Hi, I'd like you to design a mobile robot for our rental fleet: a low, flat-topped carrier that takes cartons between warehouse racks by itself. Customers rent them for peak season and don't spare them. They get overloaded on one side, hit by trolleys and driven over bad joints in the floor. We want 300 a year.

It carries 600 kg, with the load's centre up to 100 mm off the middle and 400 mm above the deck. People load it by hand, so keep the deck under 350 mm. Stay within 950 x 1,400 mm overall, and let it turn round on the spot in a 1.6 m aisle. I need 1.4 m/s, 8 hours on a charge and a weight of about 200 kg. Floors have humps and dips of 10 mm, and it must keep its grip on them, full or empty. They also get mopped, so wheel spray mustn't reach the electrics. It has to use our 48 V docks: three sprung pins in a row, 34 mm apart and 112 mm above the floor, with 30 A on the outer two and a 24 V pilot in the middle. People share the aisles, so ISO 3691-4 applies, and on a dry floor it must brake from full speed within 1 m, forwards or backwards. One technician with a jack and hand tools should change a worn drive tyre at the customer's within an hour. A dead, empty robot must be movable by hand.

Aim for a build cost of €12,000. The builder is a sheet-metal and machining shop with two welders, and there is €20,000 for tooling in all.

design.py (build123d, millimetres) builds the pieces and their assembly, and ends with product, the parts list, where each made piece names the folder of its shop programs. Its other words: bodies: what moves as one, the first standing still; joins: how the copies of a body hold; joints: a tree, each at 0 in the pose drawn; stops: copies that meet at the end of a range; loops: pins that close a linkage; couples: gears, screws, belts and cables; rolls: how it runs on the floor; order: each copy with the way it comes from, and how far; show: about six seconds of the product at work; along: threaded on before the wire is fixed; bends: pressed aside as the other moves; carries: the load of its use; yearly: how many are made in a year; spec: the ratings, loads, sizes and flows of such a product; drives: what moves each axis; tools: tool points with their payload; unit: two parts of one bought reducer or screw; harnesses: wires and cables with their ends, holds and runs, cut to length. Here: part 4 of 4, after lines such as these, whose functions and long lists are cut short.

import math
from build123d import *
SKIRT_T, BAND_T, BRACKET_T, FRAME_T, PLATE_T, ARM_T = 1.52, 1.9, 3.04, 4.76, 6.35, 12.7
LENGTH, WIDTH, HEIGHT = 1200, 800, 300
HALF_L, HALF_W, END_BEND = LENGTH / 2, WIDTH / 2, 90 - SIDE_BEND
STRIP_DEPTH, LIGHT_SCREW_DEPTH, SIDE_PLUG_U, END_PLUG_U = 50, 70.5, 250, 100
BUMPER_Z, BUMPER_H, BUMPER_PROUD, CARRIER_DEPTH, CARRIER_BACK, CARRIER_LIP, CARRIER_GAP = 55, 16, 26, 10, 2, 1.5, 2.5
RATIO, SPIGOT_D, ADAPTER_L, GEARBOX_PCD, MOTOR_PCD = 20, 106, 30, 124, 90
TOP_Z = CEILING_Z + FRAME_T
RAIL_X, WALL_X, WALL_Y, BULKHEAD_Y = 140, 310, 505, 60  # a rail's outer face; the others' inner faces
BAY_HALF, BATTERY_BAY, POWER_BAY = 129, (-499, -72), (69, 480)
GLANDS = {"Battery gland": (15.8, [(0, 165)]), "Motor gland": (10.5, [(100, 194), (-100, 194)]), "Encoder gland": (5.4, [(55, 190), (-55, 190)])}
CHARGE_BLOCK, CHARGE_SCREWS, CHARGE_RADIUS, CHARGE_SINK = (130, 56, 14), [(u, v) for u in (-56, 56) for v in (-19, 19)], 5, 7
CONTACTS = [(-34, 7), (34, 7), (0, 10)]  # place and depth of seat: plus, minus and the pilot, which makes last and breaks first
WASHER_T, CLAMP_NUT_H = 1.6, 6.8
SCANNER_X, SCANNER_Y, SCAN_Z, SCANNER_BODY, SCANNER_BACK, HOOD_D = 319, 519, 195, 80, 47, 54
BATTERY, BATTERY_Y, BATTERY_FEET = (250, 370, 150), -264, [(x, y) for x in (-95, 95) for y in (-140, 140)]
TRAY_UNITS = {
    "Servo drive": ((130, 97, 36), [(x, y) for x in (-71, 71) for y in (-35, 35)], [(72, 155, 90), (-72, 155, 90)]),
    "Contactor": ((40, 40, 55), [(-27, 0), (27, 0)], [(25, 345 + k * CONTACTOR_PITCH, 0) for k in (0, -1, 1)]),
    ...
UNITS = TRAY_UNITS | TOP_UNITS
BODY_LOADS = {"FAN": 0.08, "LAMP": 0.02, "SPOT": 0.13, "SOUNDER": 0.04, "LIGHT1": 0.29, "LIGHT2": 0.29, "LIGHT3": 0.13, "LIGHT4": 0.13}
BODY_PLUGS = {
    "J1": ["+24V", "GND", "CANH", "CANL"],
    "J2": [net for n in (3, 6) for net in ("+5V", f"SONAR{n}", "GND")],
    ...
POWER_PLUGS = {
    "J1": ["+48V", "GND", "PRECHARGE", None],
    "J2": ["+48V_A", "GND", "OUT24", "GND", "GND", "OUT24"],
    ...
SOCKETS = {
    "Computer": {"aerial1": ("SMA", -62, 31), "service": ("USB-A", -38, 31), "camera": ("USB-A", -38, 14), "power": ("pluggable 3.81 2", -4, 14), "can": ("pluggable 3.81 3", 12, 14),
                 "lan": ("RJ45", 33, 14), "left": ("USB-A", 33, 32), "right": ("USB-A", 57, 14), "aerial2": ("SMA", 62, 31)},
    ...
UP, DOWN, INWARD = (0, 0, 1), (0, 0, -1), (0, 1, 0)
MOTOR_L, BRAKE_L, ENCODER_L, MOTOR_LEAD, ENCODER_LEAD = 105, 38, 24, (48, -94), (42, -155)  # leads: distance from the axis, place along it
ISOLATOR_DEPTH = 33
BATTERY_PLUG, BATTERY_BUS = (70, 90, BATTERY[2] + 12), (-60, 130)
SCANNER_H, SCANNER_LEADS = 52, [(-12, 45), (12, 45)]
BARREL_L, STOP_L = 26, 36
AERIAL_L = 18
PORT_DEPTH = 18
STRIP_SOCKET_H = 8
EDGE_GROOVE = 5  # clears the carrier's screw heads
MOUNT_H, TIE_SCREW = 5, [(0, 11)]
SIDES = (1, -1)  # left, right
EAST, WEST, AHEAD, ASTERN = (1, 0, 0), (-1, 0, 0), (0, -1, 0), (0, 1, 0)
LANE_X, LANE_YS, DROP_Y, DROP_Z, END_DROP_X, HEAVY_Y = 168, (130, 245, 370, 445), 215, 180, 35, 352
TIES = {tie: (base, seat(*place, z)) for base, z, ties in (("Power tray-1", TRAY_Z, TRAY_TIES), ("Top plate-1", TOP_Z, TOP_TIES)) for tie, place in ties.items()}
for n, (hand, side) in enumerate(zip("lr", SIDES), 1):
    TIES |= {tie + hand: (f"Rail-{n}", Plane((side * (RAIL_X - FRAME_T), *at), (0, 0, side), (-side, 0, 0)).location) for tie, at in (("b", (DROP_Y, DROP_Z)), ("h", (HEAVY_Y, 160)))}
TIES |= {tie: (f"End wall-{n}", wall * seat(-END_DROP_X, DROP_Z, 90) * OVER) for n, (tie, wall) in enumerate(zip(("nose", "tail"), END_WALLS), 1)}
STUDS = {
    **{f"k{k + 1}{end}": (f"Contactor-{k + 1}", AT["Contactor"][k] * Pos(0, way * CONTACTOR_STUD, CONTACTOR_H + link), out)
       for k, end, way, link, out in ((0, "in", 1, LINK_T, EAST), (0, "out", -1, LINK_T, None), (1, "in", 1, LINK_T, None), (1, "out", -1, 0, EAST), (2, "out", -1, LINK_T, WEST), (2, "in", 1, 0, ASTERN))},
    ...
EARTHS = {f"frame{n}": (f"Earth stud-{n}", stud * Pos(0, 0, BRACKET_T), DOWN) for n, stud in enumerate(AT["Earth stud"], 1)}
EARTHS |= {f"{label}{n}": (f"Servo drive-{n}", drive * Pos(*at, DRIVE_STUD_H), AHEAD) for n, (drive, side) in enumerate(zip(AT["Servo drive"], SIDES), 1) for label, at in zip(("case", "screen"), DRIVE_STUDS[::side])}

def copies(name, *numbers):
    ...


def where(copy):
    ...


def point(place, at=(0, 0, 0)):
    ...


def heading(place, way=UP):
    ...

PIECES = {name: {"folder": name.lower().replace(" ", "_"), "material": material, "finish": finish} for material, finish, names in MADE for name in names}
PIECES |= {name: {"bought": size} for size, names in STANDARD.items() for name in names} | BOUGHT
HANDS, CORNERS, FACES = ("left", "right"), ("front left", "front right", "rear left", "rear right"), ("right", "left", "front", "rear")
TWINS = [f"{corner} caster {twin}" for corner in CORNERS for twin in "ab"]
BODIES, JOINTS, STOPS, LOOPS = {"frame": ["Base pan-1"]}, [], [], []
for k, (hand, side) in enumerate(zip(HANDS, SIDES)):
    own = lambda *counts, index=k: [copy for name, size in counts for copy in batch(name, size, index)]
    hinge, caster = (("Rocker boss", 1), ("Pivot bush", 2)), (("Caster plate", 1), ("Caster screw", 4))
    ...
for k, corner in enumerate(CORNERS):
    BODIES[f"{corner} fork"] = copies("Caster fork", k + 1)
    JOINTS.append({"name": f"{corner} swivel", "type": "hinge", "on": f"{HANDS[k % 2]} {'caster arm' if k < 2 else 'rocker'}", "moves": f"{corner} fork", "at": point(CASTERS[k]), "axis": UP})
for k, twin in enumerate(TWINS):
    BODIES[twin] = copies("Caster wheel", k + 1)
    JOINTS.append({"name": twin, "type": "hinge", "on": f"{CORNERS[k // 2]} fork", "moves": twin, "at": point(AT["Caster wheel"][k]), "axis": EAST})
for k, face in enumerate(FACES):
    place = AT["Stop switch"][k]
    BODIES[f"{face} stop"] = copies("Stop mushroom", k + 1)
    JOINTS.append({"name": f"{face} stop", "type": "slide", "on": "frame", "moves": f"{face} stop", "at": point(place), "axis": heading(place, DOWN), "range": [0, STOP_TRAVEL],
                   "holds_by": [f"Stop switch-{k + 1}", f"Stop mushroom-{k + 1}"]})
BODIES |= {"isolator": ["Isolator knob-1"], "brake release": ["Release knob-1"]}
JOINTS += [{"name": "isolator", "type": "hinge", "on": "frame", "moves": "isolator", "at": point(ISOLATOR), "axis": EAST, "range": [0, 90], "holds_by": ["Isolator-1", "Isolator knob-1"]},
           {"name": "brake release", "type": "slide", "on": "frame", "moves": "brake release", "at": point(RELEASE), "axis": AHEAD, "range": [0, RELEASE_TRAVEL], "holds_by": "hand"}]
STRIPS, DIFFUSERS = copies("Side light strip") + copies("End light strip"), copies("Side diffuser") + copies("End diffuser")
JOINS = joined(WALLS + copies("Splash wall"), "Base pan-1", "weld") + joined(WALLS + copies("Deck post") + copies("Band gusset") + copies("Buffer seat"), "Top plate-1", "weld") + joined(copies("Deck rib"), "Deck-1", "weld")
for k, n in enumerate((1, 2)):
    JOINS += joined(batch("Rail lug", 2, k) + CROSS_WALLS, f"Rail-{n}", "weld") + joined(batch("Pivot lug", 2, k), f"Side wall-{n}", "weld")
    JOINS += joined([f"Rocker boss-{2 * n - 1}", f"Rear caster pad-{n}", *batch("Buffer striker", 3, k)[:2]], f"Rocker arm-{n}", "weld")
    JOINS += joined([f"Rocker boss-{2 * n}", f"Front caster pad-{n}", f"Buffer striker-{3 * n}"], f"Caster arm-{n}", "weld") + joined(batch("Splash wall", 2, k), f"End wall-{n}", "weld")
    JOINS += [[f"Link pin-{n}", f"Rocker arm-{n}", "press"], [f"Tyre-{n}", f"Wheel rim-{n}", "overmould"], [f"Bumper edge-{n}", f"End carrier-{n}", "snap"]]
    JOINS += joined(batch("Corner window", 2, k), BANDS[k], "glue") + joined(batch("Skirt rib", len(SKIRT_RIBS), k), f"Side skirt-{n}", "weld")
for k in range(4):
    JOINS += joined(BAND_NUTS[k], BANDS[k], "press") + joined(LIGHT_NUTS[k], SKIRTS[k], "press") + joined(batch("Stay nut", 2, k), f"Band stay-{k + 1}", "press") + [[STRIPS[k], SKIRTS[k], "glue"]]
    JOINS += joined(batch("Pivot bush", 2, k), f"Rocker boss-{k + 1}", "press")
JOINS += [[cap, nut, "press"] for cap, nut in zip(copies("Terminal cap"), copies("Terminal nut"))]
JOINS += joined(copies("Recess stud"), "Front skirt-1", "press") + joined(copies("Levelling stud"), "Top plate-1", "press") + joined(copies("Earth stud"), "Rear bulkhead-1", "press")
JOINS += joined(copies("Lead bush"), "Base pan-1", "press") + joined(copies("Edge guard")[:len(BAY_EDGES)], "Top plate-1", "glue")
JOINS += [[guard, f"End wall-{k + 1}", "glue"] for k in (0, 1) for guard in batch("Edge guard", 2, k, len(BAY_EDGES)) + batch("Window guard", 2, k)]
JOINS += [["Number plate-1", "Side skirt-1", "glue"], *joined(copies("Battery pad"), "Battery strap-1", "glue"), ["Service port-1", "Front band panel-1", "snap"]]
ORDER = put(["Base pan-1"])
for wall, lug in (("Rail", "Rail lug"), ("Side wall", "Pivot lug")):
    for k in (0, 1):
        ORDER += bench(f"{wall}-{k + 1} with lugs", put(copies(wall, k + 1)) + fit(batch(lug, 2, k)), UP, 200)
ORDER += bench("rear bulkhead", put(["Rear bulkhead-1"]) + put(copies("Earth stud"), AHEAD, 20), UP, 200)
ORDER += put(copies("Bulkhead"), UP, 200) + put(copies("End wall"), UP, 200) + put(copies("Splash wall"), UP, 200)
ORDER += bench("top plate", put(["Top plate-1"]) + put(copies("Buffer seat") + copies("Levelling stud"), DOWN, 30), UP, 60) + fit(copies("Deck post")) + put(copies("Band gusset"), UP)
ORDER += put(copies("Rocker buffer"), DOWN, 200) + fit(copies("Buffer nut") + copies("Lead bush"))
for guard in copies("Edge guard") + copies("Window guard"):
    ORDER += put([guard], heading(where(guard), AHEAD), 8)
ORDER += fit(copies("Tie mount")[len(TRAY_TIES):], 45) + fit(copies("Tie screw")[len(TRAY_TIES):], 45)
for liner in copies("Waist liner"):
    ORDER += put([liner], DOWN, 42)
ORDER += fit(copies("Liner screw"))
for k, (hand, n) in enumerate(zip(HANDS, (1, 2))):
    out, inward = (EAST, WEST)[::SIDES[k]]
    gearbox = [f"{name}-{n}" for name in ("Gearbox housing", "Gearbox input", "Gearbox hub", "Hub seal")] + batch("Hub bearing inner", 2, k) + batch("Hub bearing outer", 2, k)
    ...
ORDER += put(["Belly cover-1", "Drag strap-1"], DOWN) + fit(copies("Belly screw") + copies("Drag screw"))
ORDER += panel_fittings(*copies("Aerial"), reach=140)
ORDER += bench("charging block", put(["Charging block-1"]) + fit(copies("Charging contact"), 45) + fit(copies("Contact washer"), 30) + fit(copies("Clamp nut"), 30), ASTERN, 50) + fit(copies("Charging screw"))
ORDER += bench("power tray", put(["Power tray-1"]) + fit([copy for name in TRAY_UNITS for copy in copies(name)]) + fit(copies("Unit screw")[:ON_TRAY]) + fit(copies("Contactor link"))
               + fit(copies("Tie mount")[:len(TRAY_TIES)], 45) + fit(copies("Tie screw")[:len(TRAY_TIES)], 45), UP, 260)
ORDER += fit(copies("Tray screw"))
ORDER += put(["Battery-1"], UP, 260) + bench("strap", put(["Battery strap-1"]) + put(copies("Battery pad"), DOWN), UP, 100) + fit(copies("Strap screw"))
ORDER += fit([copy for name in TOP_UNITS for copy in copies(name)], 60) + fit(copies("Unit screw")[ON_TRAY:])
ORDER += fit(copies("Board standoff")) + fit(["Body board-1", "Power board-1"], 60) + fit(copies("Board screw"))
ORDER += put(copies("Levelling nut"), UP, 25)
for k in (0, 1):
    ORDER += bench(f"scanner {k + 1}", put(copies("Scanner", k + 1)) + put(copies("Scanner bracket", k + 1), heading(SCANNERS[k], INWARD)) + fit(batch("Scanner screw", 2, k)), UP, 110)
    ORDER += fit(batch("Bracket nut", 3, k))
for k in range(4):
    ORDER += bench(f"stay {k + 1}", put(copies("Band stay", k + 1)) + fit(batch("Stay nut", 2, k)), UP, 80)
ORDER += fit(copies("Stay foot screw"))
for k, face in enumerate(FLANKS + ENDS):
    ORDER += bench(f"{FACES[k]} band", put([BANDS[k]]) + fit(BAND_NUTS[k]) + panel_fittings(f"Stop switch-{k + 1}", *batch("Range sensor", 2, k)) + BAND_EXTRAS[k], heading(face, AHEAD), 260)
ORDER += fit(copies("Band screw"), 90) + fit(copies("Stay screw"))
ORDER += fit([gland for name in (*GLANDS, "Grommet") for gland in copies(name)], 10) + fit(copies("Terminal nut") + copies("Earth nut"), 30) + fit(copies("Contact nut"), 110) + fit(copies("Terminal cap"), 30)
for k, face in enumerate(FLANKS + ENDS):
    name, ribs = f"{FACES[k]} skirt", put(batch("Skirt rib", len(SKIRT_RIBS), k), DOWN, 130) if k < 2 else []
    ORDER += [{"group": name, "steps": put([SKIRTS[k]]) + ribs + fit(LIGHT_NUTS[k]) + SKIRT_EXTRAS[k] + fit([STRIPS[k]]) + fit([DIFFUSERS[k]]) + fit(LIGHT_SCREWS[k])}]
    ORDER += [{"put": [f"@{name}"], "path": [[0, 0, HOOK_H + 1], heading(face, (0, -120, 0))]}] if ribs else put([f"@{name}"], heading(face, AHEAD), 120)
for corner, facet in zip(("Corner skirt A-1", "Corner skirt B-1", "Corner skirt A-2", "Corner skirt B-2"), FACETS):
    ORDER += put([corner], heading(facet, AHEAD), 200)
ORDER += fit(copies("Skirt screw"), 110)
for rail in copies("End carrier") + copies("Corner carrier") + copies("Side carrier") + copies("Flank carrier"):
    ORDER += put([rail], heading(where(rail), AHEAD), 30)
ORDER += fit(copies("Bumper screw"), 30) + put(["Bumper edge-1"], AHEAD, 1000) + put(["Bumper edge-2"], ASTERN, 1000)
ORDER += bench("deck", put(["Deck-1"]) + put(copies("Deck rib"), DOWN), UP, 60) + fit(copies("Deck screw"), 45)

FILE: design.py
# ================================================================ Wiring
# 48 V traction: battery, 50 A fuse, isolator, contactors 1 and 2 in series and the fuse block, in 16 mm2; then a 30 A fuse and 6 mm2 to each servo drive (19 A, 40 A peak)
# 48 V charging: rear contacts, 30 A, through contactor 3, in 16 mm2. Its coil takes the dock's 24 V (1 A with the safety controller) from the pilot contact, through the isolator's first auxiliary contact,
#   a 2 A fuse, the BMS's charge-permit contact and the safety controller's relay, which opens on any stop button, while contactors 1 and 2 are closed, or at the computer's word.
#   The pilot also feeds the safety controller through a diode, so a flat battery is charged under the same guard; off the dock all three contacts are dead
# 48 V branch: 10 A fuse, power board, 4.5 A on a low battery; it feeds both converters, and precharges the drives through the block's 10 A fuse and a relay with a 24 V coil
# 24 V, 10 A, loaded with 5.05 A: safety controller (2.1 A with scanners, brakes and the coils of contactors 1 and 2), body board with the standby pack's charger (1.5 A), inertial unit, logic of the drives (1.4 A)
# 12 V, 8 A, loaded with 4.1 A: computer (cameras by USB) and network switch
# Each drive feeds its motor by the motor harness, reads the encoder by a screened cable, and loops its sine and cosine through to the safety controller, with their 0 V and screen
# From these the safety controller picks the scanners' fields by two pairs of lines, and holds the robot to 0.1 m/s where they are muted: it then stops in 9 of the bumper's 16 mm
# Stop buttons (two channels), bumper edges, scanners and the reset button go to the safety controller. Every trip is a monitored stop of category 1 (SS1): it drops the two RAMP lines,
#   and the drives brake at 2 m/s2 ahead (83 Nm laden) or 1.5 m/s2 astern, within the tyres' grip of 2.2 and 1.7 m/s2. The contactors stay closed, and the battery, charged to 95%, takes the energy.
#   At standstill it sets both poles of the brakes, then opens both torque-off inputs and, after a button or bumper, both contactors. It does all that at once if a wheel leaves its ramp, or after 1.2 s
# It refuses to drive while a mirror contact shows a welded contactor, or the brake release is pressed
# The brake release changes both brakes (1 A) over to the standby pack only while it is held. That feed runs through the third contact of all four stop buttons and the isolator's
#   second auxiliary contact, so each of them sets the brakes again, with all else dead
# Bonding: each motor's frame and the copper braid on its leads end in one lug on its drive's case, and the signal screens on pins that the drive joins to its case. Each case is bonded to a stud
#   in the frame, whose seat is masked from the paint; deck and covers meet the frame through their screws, and a drag strap leads its static to the floor. The battery's poles stay off the frame
# The power button's first contact wakes the battery's BMS; its second tells the body board to shut down, after which the BMS turns the pack off
# The body board reads the range sensors, and switches lights, spot, fan, sounder and the button's lamp; all nodes share one CAN bus
# How thick the bundle is at each tie
BUNDLE = {tie: size for size, ties in ((20, "ml mr"), (17, "rl1 rr1"), (16, "fork heavy1 heavy2 hl"), (14, "fl1"), (12, "fr1 bl rr2"), (11, "br"), (10, "fr3 fr4 rl2 rl3 rl4"), (9, "fl2 fl3 fl4 rr3 rr4 er"),
                                       (8, "fr2 nose fused1 fused2 return"), (6, "el"), (5, "tail sl sr aux"), (4, "cl cr"), (3, "hr")) for tie in ties.split()}


def plug(copy, kind, at, out=UP, row=EAST):
    place = where(copy)
    return {"on": copy, "by": kind, "at": point(place, at), "out": heading(place, out), "row": heading(place, row)}


def unit_plug(name, label, number=1):
    (_, width, height), (kind, u, v) = UNITS[name][0], SOCKETS[name][label]
    return plug(f"{name}-{number}", kind, *(((u, v, height), UP) if name in TRAY_UNITS else ((u, -width / 2, v), AHEAD)))


def rear_plug(copy, kind, length=BARREL_L):
    return plug(copy, kind, (0, 0, -length), DOWN)


END = {stud: {"on": copy, "by": "ring M5", "at": point(place), "out": out, "row": heading(place)} for stud, (copy, place, out) in (STUDS | EARTHS).items() if out}
END |= {f"{short}_{label}": unit_plug(name, label) for short, name in (("pc", "Computer"), ("safe", "Safety controller"), ("lan", "Network switch"), ("imu", "Inertial unit"), ("dc24", "Converter 24 V"), ("dc12", "Converter 12 V"), ("standby", "Standby pack"))
        for label in SOCKETS[name]}
END |= {f"{short}_{ref}": {"board": board, "ref": ref} for short, board, refs in (("body", "Body board-1", BODY_PLUGS), ("power", "Power board-1", POWER_PLUGS)) for ref in refs}
END |= {f"sonar{n}": rear_plug(copy, "JST XH 3") for n, copy in enumerate(copies("Range sensor"), 1)}
END |= {f"stop{n}": rear_plug(copy, "JST XH 6", STOP_L) for n, copy in enumerate(copies("Stop switch"), 1)}
END |= {f"light{n}": plug(copy, "JST PH 2", (SIDE_PLUG_U if n < 3 else END_PLUG_U, 0, -STRIP_SOCKET_H), DOWN) for n, copy in enumerate(STRIPS, 1)}
END |= {f"coil{n}": plug(f"Contactor-{n}", "lead", (20, 0, 46), EAST, ASTERN) for n in (1, 2, 3)}
for n, side in zip((1, 2), SIDES):
    END |= {f"drive{n}_{label}": unit_plug("Servo drive", label, n) for label in SOCKETS["Servo drive"]}
    END |= {
        f"motor{n}": plug(f"Motor stator-{n}", "lead", (-16 * side, *MOTOR_LEAD), (-side, 0, 0), UP),
        f"encoder{n}": plug(f"Motor encoder-{n}", "lead", (16 * side, *ENCODER_LEAD), (side, 0, 0), UP),
        f"scan{n}": plug(f"Scanner-{n}", "lead", (SCANNER_LEADS[0][0], SCANNER_BACK, SCANNER_LEADS[0][1]), INWARD),
        f"scan{n}_lan": plug(f"Scanner-{n}", "lead", (SCANNER_LEADS[1][0], SCANNER_BACK, SCANNER_LEADS[1][1]), INWARD),
        f"aerial{n}": rear_plug(f"Aerial-{n}", "SMA", AERIAL_L),
        f"camera{n}": rear_plug(f"Side camera-{n}", "USB-C"),
        f"edge{n}": plug(f"Bumper edge-{n}", "JST PH 2", (0, -EDGE_GROOVE, 0), INWARD),
        # The brake's inline pair lies on the drive's lid
        f"brake{n}": plug(f"Servo drive-{n}", "Micro-Fit 2x1", (10, -38 * side, 41), WEST, ASTERN) | {"mates": f"Main loom.brake{n}_feed"},
        f"brake{n}_feed": plug(f"Servo drive-{n}", "Micro-Fit 2x1", (10, -38 * side, 41), EAST, ASTERN) | {"mates": f"{HANDS[n - 1].title()} motor.brake{n}"},
    }
END |= {name: plug(copy, "ring M8", (0, 0, depth - CHARGE_BLOCK[2] - WASHER_T - CLAMP_NUT_H), out, DOWN)
        for name, copy, (_, depth), out in zip(("charge1", "charge2", "pilot"), copies("Charging contact"), CONTACTS, (AHEAD, AHEAD, ASTERN))}
END |= {
    "release": rear_plug("Release switch-1", "Micro-Fit 2x5", STOP_L), "iso_aux": plug("Isolator-1", "lead", (-24, 0, 3 - ISOLATOR_DEPTH), DOWN, ASTERN),
    "battery": plug("Battery-1", "SB50", BATTERY_PLUG, ASTERN), "bms": plug("Battery-1", "Micro-Fit 2x3", (*BATTERY_BUS, BATTERY[2])),
    "camera": rear_plug("Depth camera-1", "USB-C", 0), "service": rear_plug("Service port-1", "lead", PORT_DEPTH), "fan": plug("Fan-1", "lead", (0, -24, 15)),
    "spot": rear_plug("Spot lamp-1", "JST XH 2"), "sounder": rear_plug("Sounder-1", "JST XH 2"), "reset": rear_plug("Reset button-1", "JST XH 4"), "on": rear_plug("Power button-1", "JST PH 6"),
}
for end, colour in (("safe_speed1", "black"), ("safe_speed2", "white"), ("drive1_supply", "black"), ("drive2_supply", "yellow"), ("bms", "blue"), ("dc12_power", "black")):
    END[end]["keyed"] = f"{colour} housing and label"
HOLD = {tie: {"tie": mount, "at": point(place, (0, 0, MOUNT_H + BUNDLE[tie] / 2)), "along": heading(place, EAST)} for (tie, (_, place)), mount in zip(TIES.items(), copies("Tie mount"))}
HOLD |= {f"{name.split()[0].lower()}_gland{n}": {"by": copy, "at": point(where(copy), (0, 0, BRACKET_T / 2)), "along": ASTERN, "after": copy} for name in GLANDS for n, copy in enumerate(copies(name), 1)}
HOLD |= {f"grommet{n}": {"by": copy, "at": point(where(copy), (0, 0, FRAME_T / 2)), "along": EAST, "after": copy} for n, copy in enumerate(copies("Grommet"), 1)}
# Where the fitter leads a run on its way to that end
LED_BY = {f"b{hand}": [[side * (BAY_HALF - 6), DROP_Y - 8, TOP_Z + 10]] for hand, side in zip("lr", SIDES)} | {"return": [[-60, WALL_Y + 10, 72]], "pilot": [[35, WALL_Y - 3, 150], [0, WALL_Y + 60, 150]]}
LED_BY |= {f"edge{n}": [[0, way * (WALL_Y - 5), 100], [0, way * (HALF_L - 30), BUMPER_Z]] for n, way in ((1, -1), (2, 1))}
LED_BY |= {f"motor_gland{n}": [[side * 112, -45, 172]] for n, side in zip((1, 2), SIDES)} | {"hl": [[LANE_X, HEAVY_Y, TOP_Z + 28], [BAY_HALF - 14, HEAVY_Y, TOP_Z]]}


def harness(name, tree, wires=(), cables=(), covers=None, after="Stay screw-8"):
    """tree: for each end or hold, those that a run goes on to, with its free length."""
    links = [(start, end) for start, ends in tree.items() for end in ends]
    names = dict.fromkeys(place for link in links for place in link)
    runs = [{"via": [start, tree[start][end], *LED_BY.get(end, []), end]} | ({"cover": covers[end]} if end in (covers or {}) else {}) for start, end in links]
    return {"name": name, "after": after, "ends": {n: END[n] for n in names if n in END}, "holds": {n: HOLD[n] for n in names if n in HOLD}, "runs": runs, "wires": list(wires), "cables": list(cables)}


def heavy(net, start, end, amps, mm2=16):
    return [net, start, end, f"{mm2} mm2 silicone {'black' if net == 'GND' else 'red'}", amps]


def lead(name, net, amps, *way):
    """A single heavy wire; way: its ends and ties in turn, with the free lengths between them."""
    return harness(name, {start: {end: free} for start, free, end in zip(way[::2], way[1::2], way[2::2])}, [heavy(net, f"{way[0]}.1", f"{way[-1]}.1", amps)])


def from_board(board, ref, pins, end, size, amps):
    """Wires from those pins of a board's plug to pins 1, 2, ... of the other end."""
    nets = {"body": BODY_PLUGS, "power": POWER_PLUGS}[board][ref]
    colour = lambda net: "black" if net == "GND" else "red" if net.startswith("+") else "orange" if net.startswith("OUT") else "blue"
    return [[nets[pin - 1], f"{board}_{ref}.{pin}", f"{end}.{k}", f"{size} {colour(nets[pin - 1])}", amps] for k, pin in enumerate(pins, 1) if pin]


def cable(kind, d, start, end, **words):
    return {"kind": kind, "d": d, "from": start, "to": end} | words


# From each tie: where a run goes, and its free length
LOOM = {
    "mr": dict(ml=121, fr1=195, rr1=195, imu_bus=190, dc12_power=193),
    "fr1": dict(fr2=116, pc_power=150, pc_can=140, pc_lan=110, pc_left=110, pc_right=85, pc_aerial2=95, cr=152),
    "fr2": dict(fr3=126),
    "fr3": dict(fr4=76, pc_aerial1=105, pc_service=120, pc_camera=120),
    "fr4": dict(sonar2=275, sonar5=145, aerial1=210, service=175, er=125),
    "nose": dict(camera=120, spot=130, reset=165, on=212, light3=125, edge1=222),
    "cr": dict(camera1=158),
    "er": dict(stop3=120, nose=100),
    "rr1": dict(rr2=116, br=162, safe_lan=100, safe_power=120, safe_speed1=110, safe_stops=145, safe_scan1=160, safe_out=150, sr=155),
    "rr2": dict(rr3=126, safe_brake=80, safe_edges=90, safe_checks=115, safe_speed2=120),
    "rr3": dict(rr4=76, safe_scan2=105),
    "rr4": dict(scan2=150, scan2_lan=160, sonar1=275, sonar8=145, fan=195),
    "br": dict(drive2_signal=128, hr=165, minus4=205, grommet3=80, drive2_speed=135, brake2_feed=125),
    "hr": dict(branch_out=170),
    "sr": dict(stop1=75),
    "ml": dict(fl1=195, rl1=195, bms=235, cl=146, lan_1=170, lan_2=175, lan_3=180),
    "fl1": dict(fl2=116, body_J1=140, body_J3=165, body_J4=195, body_J5=165, sl=155, lan_4=80),
    "fl2": dict(fl3=126),
    "fl3": dict(fl4=76, body_J2=135, standby_power=175),
    "fl4": dict(scan1=150, scan1_lan=160, sonar3=275, sonar6=145),
    "cl": dict(camera2=158),
    "sl": dict(stop2=75),
    "rl1": dict(rl2=116, bl=162, power_J1=170, power_J2=150, power_J3=140, power_J4=165, power_J5=200, power_J6=195, dc24_power=100, lan_power=270, aux=158),
    "rl2": dict(rl3=126),
    "rl3": dict(rl4=76),
    "rl4": dict(release=165, sonar4=275, sonar7=145, aerial2=210, sounder=180, el=125),
    "tail": dict(light4=125, edge2=225, pilot=155),
    "aux": dict(iso_aux=105),
    "bl": dict(drive1_signal=128, coil1=215, coil2=170, coil3=265, plus4=200, grommet1=80, drive1_speed=135, brake1_feed=125),
    "grommet1": dict(grommet2=175),
    "grommet2": dict(light2=65),
    "grommet3": dict(grommet4=175),
    "grommet4": dict(light1=65),
    "el": dict(stop4=120, tail=145),
}
SLEEVED = "sl sr el er nose tail aux iso_aux release pilot standby_power reset edge1 edge2 stop1 stop2 stop3 stop4 on dc12_power dc24_power light1 light2 bms coil1 coil2 coil3".split()
SLEEVED += [f"{end}{n}" for end in ("grommet", "sonar") for n in (1, 2, 3, 4)]
LOOM_WIRES = [
    ["+48V", "branch_out.1", "power_J1.1", "AWG16 red", 4.5], ["GND", "minus4.1", "power_J1.2", "AWG16 black", 4.5], ["PRECHARGE", "power_J1.3", "plus4.1", "AWG16 orange", 0.25],
    *from_board("power", "J2", (1, 2, 3, 4, 5, 6), "dc24_power", "AWG18", 3.2), *from_board("power", "J3", (1, 2, 3, 4, 5, 6), "dc12_power", "AWG20", 2.3),
    *from_board("power", "J4", (1, 6), "safe_power", "AWG20", 2.1), *from_board("power", "J4", (2, 7), "body_J1", "AWG22", 1.5), *from_board("power", "J4", (3, 8), "imu_bus", "AWG22", 0.05),
    *from_board("power", "J4", (4, 9), "drive1_signal", "AWG22", 0.7), *from_board("power", "J4", (5, 10), "drive2_signal", "AWG22", 0.7),
    *from_board("power", "J5", (1, 3), "pc_power", "AWG20", 3.8), *from_board("power", "J5", (2, 4), "lan_power", "AWG22", 0.3),
    ["COIL", "safe_out.7", "power_J6.1", "AWG24 blue", 0.02], ["GND", "safe_out.8", "power_J6.2", "AWG24 black", 0.02],
    ["PILOT", "pilot.1", "iso_aux.1", "AWG20 orange", 1], ["PILOT_ON", "iso_aux.2", "power_J6.3", "AWG20 orange", 1], ["GND", "coil3.2", "power_J6.5", "AWG22 black", 0.17],
    *([net, start, end, "AWG22 violet", 0.17] for net, start, end in (("DOCK", "power_J6.4", "bms.5"), ("PERMIT", "bms.6", "safe_checks.7"), ("K3", "safe_checks.8", "coil3.1"))),
    *([net, start, end, "AWG26 grey", 0.01] for net, start, end in (
        ("MIRROR_1", "safe_checks.1", "coil1.3"), ("MIRROR_2", "coil1.4", "coil2.3"), ("MIRROR_3", "coil2.4", "safe_checks.2"), ("DOCKED_1", "safe_checks.3", "coil3.3"), ("DOCKED_2", "coil3.4", "safe_checks.4"),
        ("RELEASED_1", "safe_checks.5", "release.9"), ("RELEASED_2", "release.10", "safe_checks.6"))),
    # The release switch has the safety controller on pins 1 and 2, the standby pack on 3 and 4, and its two commons on 5 and 7, and 6 and 8
    *([net + pole, start, end, f"AWG22 {colour}", amps] for k, pole, colour in ((1, "+", "red"), (2, "-", "blue")) for net, start, end, amps in (
        ("SAFE_BRAKE", f"safe_brake.{2 * k - 1}", f"release.{k}", 1), ("BRAKE", f"release.{k + 4}", f"brake1_feed.{k}", 0.5), ("BRAKE", f"release.{k + 6}", f"brake2_feed.{k}", 0.5))),
    *([f"STANDBY+{k}", start, end, "AWG22 red", 1] for k, (start, end) in enumerate((
        ("standby_power.3", "stop2.5"), ("stop2.6", "stop3.5"), ("stop3.6", "stop1.5"), ("stop1.6", "iso_aux.3"), ("iso_aux.4", "stop4.5"), ("stop4.6", "release.3")))),
    ["STANDBY-", "standby_power.4", "release.4", "AWG22 blue", 1],
    *from_board("body", "J5", (11, 12), "standby_power", "AWG24", 0.1),
    *(wire for n in (1, 2) for wire in ([f"K{n}", f"safe_out.{n}", f"coil{n}.1", "AWG24 violet", 0.17], ["GND", f"safe_out.{n + 4}", f"coil{n}.2", "AWG24 black", 0.17])),
    *([f"STO{n}", start, end, "AWG24 yellow", 0.02] for n in (1, 2) for start, end in ((f"safe_out.{n + 2}", f"drive2_signal.{n + 4}"), (f"drive2_signal.{n + 6}", f"drive1_signal.{n + 4}"))),
    *([f"RAMP{n}", start, end, "AWG24 white", 0.02] for n in (1, 2) for start, end in ((f"safe_checks.{n + 8}", f"drive2_signal.{n + 8}"), (f"drive2_signal.{n + 10}", f"drive1_signal.{n + 8}"))),
    *([f"{end.upper()}_{k}", f"safe_edges.{2 * n + k}", f"{end}.{k}", "AWG24 brown", 0.01] for n, end in enumerate(("edge1", "edge2", "reset")) for k in (1, 2)),
    *([f"STOP{pin}_{k}", f"{start}.{pin + 1}", f"{end}.{pin}", f"AWG24 {colour}", 0.01] for pin, colour in ((1, "yellow"), (3, "white"))
      for k, (start, end) in enumerate(zip(("safe_stops", "stop1", "stop4", "stop2", "stop3"), ("stop1", "stop4", "stop2", "stop3", "safe_stops")))),
    *(wire for ref in ("J2", "J3") for pin, net in enumerate(BODY_PLUGS[ref], 1) if net.startswith("SONAR") for wire in from_board("body", ref, (pin - 1, pin, pin + 1), net.lower(), "AWG26", 0.02)),
    *(wire for ref in ("J4", "J5") for pin, net in enumerate(BODY_PLUGS[ref], 1) if net in BODY_LOADS and net != "LAMP"
      for wire in from_board("body", ref, (pin - 1, pin), net.lower(), "AWG24", BODY_LOADS[net])),
    *from_board("body", "J5", (9, 10, 3, 4), "on", "AWG24", 0.02), *([f"WAKE_{k}", f"on.{k + 4}", f"bms.{k}", "AWG24 green", 0.01] for k in (1, 2)),
]
CAN = (("pc_can", 1), ("imu_bus", 3), ("bms", 3), ("body_J1", 3), ("drive1_signal", 3), ("drive2_signal", 3))  # each node, and its pin for CANH; the first and the last end the bus
SCANNER_CORES = (("OSSD{}A", "black"), ("OSSD{}B", "white"), ("FIELD{}A1", "green"), ("FIELD{}A2", "yellow"), ("FIELD{}B1", "grey"), ("FIELD{}B2", "pink"))
SPEED_CORES = (("SIN+", "green"), ("SIN-", "yellow"), ("COS+", "grey"), ("COS-", "pink"), ("0V", "black"), ("SCREEN", "clear"))  # twisted pairs; the last is the screen's sleeved drain wire
ENCODER_CORES = (("+5V", "red"), ("DATA+", "blue"), ("DATA-", "white"), *SPEED_CORES)
LOOM_CABLES = [
    *(cable("Cat6", 4, start, f"lan_{n}") for n, start in enumerate(("safe_lan", "scan2_lan", "pc_lan", "scan1_lan"), 1)),
    *(cable("USB cable", 3.6, start, end, amps=0.6) for start, end in (("camera", "pc_camera"), ("camera1", "pc_right"), ("camera2", "pc_left"), ("service", "pc_service"))),
    *(cable("coax", 1.8, f"aerial{n}", f"pc_aerial{n}") for n in (1, 2)),
    *(cable("8x0.14 cable", 5, f"scan{n}", f"safe_scan{n}", cores=[[net.format(n), str(k), str(k), colour, 0.25] for k, (net, colour) in enumerate((("+24V_SAFE", "brown"), ("GND", "blue"), *SCANNER_CORES), 1)])
      for n in (1, 2)),
    *(cable("6x0.14 screened cable", 5, f"drive{n}_speed", f"safe_speed{n}", cores=[[f"ENC{n}_{net}", str(k), str(k), colour, 0.01] for k, (net, colour) in enumerate(SPEED_CORES, 1)]) for n in (1, 2)),
    *(cable("2x0.14 twisted pair cable", 3, start, end, cores=[["CANH", str(a), str(b), "yellow", 0.05], ["CANL", str(a + 1), str(b + 1), "green", 0.05]]) for (start, a), (end, b) in zip(CAN, CAN[1:])),
]
HARNESSES = [
    harness("Battery leads", {"battery": dict(battery_gland1=120), "battery_gland1": dict(battery_gland2=130), "battery_gland2": dict(fork=190), "fork": dict(main_in=105, minus1=145)},
            [heavy("BATTERY", "battery.1", "main_in.1", 40), heavy("GND", "battery.2", "minus1.1", 40)], covers=dict.fromkeys(("battery_gland1", "battery_gland2", "fork"), "braid")),
    harness("Isolator leads", {"heavy1": dict(iso_in=141, iso_out=145, heavy2=76), "heavy2": dict(hl=175), "hl": dict(k1in=120, fused2=152), "fused2": dict(fused1=140), "fused1": dict(main_out=100)},
            [heavy("FUSED", "main_out.1", "iso_in.1", 40), heavy("SWITCHED", "iso_out.1", "k1in.1", 40)], covers=dict.fromkeys(("heavy2", "hl"), "braid")),
    lead("Contactors to fuse block", "TRACTION", 38, "k2out", 86, "plus3"),
    lead("Branch feed", "SWITCHED", 4.5, "k3out", 90, "branch_in"),
    lead("Charging plus", "CHARGE", 30, "charge1", 190, "k3in"),
    lead("Charging minus", "GND", 30, "charge2", 195, "return", 76, "minus5"),
]
for n, (hand, to_plus, to_minus) in enumerate((("Left", 135, 240), ("Right", 215, 135)), 1):
    supply, plus, minus = f"drive{n}_supply", f"plus{3 - n}", f"minus{4 - n}"
    HARNESSES += [
        harness(f"{hand} drive supply", {supply: {plus: to_plus, minus: to_minus}}, [heavy(f"DRIVE{n}", f"{plus}.1", f"{supply}.1", 19, 6), heavy("GND", f"{minus}.1", f"{supply}.2", 19, 6)]),
        harness(f"{hand} motor", {f"motor{n}": {f"motor_gland{n}": 160}, f"motor_gland{n}": {f"drive{n}_motor": 135, f"brake{n}": 160, f"screen{n}": 140}},
                [[f"{phase}{n}", f"motor{n}.{k}", f"drive{n}_motor.{k}", f"2.5 mm2 silicone {colour}", 19] for k, (phase, colour) in enumerate(zip("UVW", ("brown", "black", "grey")), 1)]
                + [[f"BRAKE{pole}", f"motor{n}.{k + 3}", f"brake{n}.{k}", f"AWG22 silicone {colour}", 0.5] for k, pole, colour in ((1, "+", "red"), (2, "-", "blue"))]
                + [["FRAME", f"motor{n}.6", f"screen{n}.1", "2.5 mm2 silicone green-yellow"]], covers=dict.fromkeys((f"motor_gland{n}", f"drive{n}_motor"), "copper braid")),
        harness(f"{hand} bond", {f"case{n}": {f"frame{n}": 47}}, [["FRAME", f"case{n}.1", f"frame{n}.1", "6 mm2 silicone green-yellow"]]),
        harness(f"{hand} encoder", {f"encoder{n}": {f"encoder_gland{n}": 150}, f"encoder_gland{n}": {f"drive{n}_encoder": 150}},
                cables=[cable("9x0.14 screened robot cable", 5.4, f"encoder{n}", f"drive{n}_encoder", cores=[[f"ENC{n}_{net}", str(k), str(k), colour, 0.1] for k, (net, colour) in enumerate(ENCODER_CORES, 1)])]),
    ]
HARNESSES.append(harness("Main loom", LOOM, LOOM_WIRES, LOOM_CABLES, covers=dict.fromkeys(TIES, "ties") | dict.fromkeys(SLEEVED, "sleeve")))

PAYLOAD = 600  # in an emergency stop no wheel lifts while its centre is within 150 mm of the middle and 500 mm of the deck; at rest it may lie 400 mm fore or aft
product = {
    "name": "Flat-deck warehouse mobile robot",
    "yearly": 300,
    "pieces": PIECES,
    "bodies": BODIES,
    "joins": JOINS,
    "joints": JOINTS,
    "stops": STOPS,
    "bends": [list(pair) for pair in zip(copies("Rocker buffer"), copies("Buffer striker"))],
    "loops": LOOPS,
    "couples": [{"follows": f"{hand} rotor", "drive": f"{hand} wheel", "ratio": RATIO, "between": [f"Gearbox input-{n}", f"Gearbox hub-{n}"], "unit": True} for n, hand in enumerate(HANDS, 1)],
    # 2.4 Nm x 20 x 0.9 = 43 Nm; 40 A from the drive give 90 Nm; 3,000 rpm / 20 = 900 degrees a second, 1.57 m/s
    "drives": [{"joint": f"{hand} wheel", "by": [f"Motor stator-{n}", f"Motor rotor-{n}"], "rated": 43, "peak": 90, "speed": 900, "brake": True} for n, hand in enumerate(HANDS, 1)],
    "rolls": {"along": AHEAD, "wheels": [[f"{hand} wheel", f"Tyre-{n}"] for n, hand in enumerate(HANDS, 1)] + [[twin, f"Caster wheel-{n}"] for n, twin in enumerate(TWINS, 1)]},
    "tools": [{"on": "Deck-1", "at": [0, 0, HEIGHT], "payload_kg": PAYLOAD}],
    "carries": [{"on": ["Deck-1"], "newtons": round(PAYLOAD * 9.81)}],
    "order": ORDER,
    "harnesses": HARNESSES,
    "show": [
        {"light": True, "seconds": 0.5},
        {"move": {"roll": 700}, "seconds": 2},
        {"move": {f"{corner} swivel": 180 for corner in CORNERS}, "seconds": 1},
        {"move": {"roll": 0}, "seconds": 2},
    ],
    # 2,160 usable Wh last 8.1 hours at 185 W for the electronics (170 W behind converters of 92%) and 320 W of driving for a quarter of the time
    "spec": {"size": [WIDTH + 2 * BUMPER_PROUD, LENGTH + 2 * BUMPER_PROUD, HEIGHT], "grams": 200000, "volts": 48, "run_hours": 8},
}
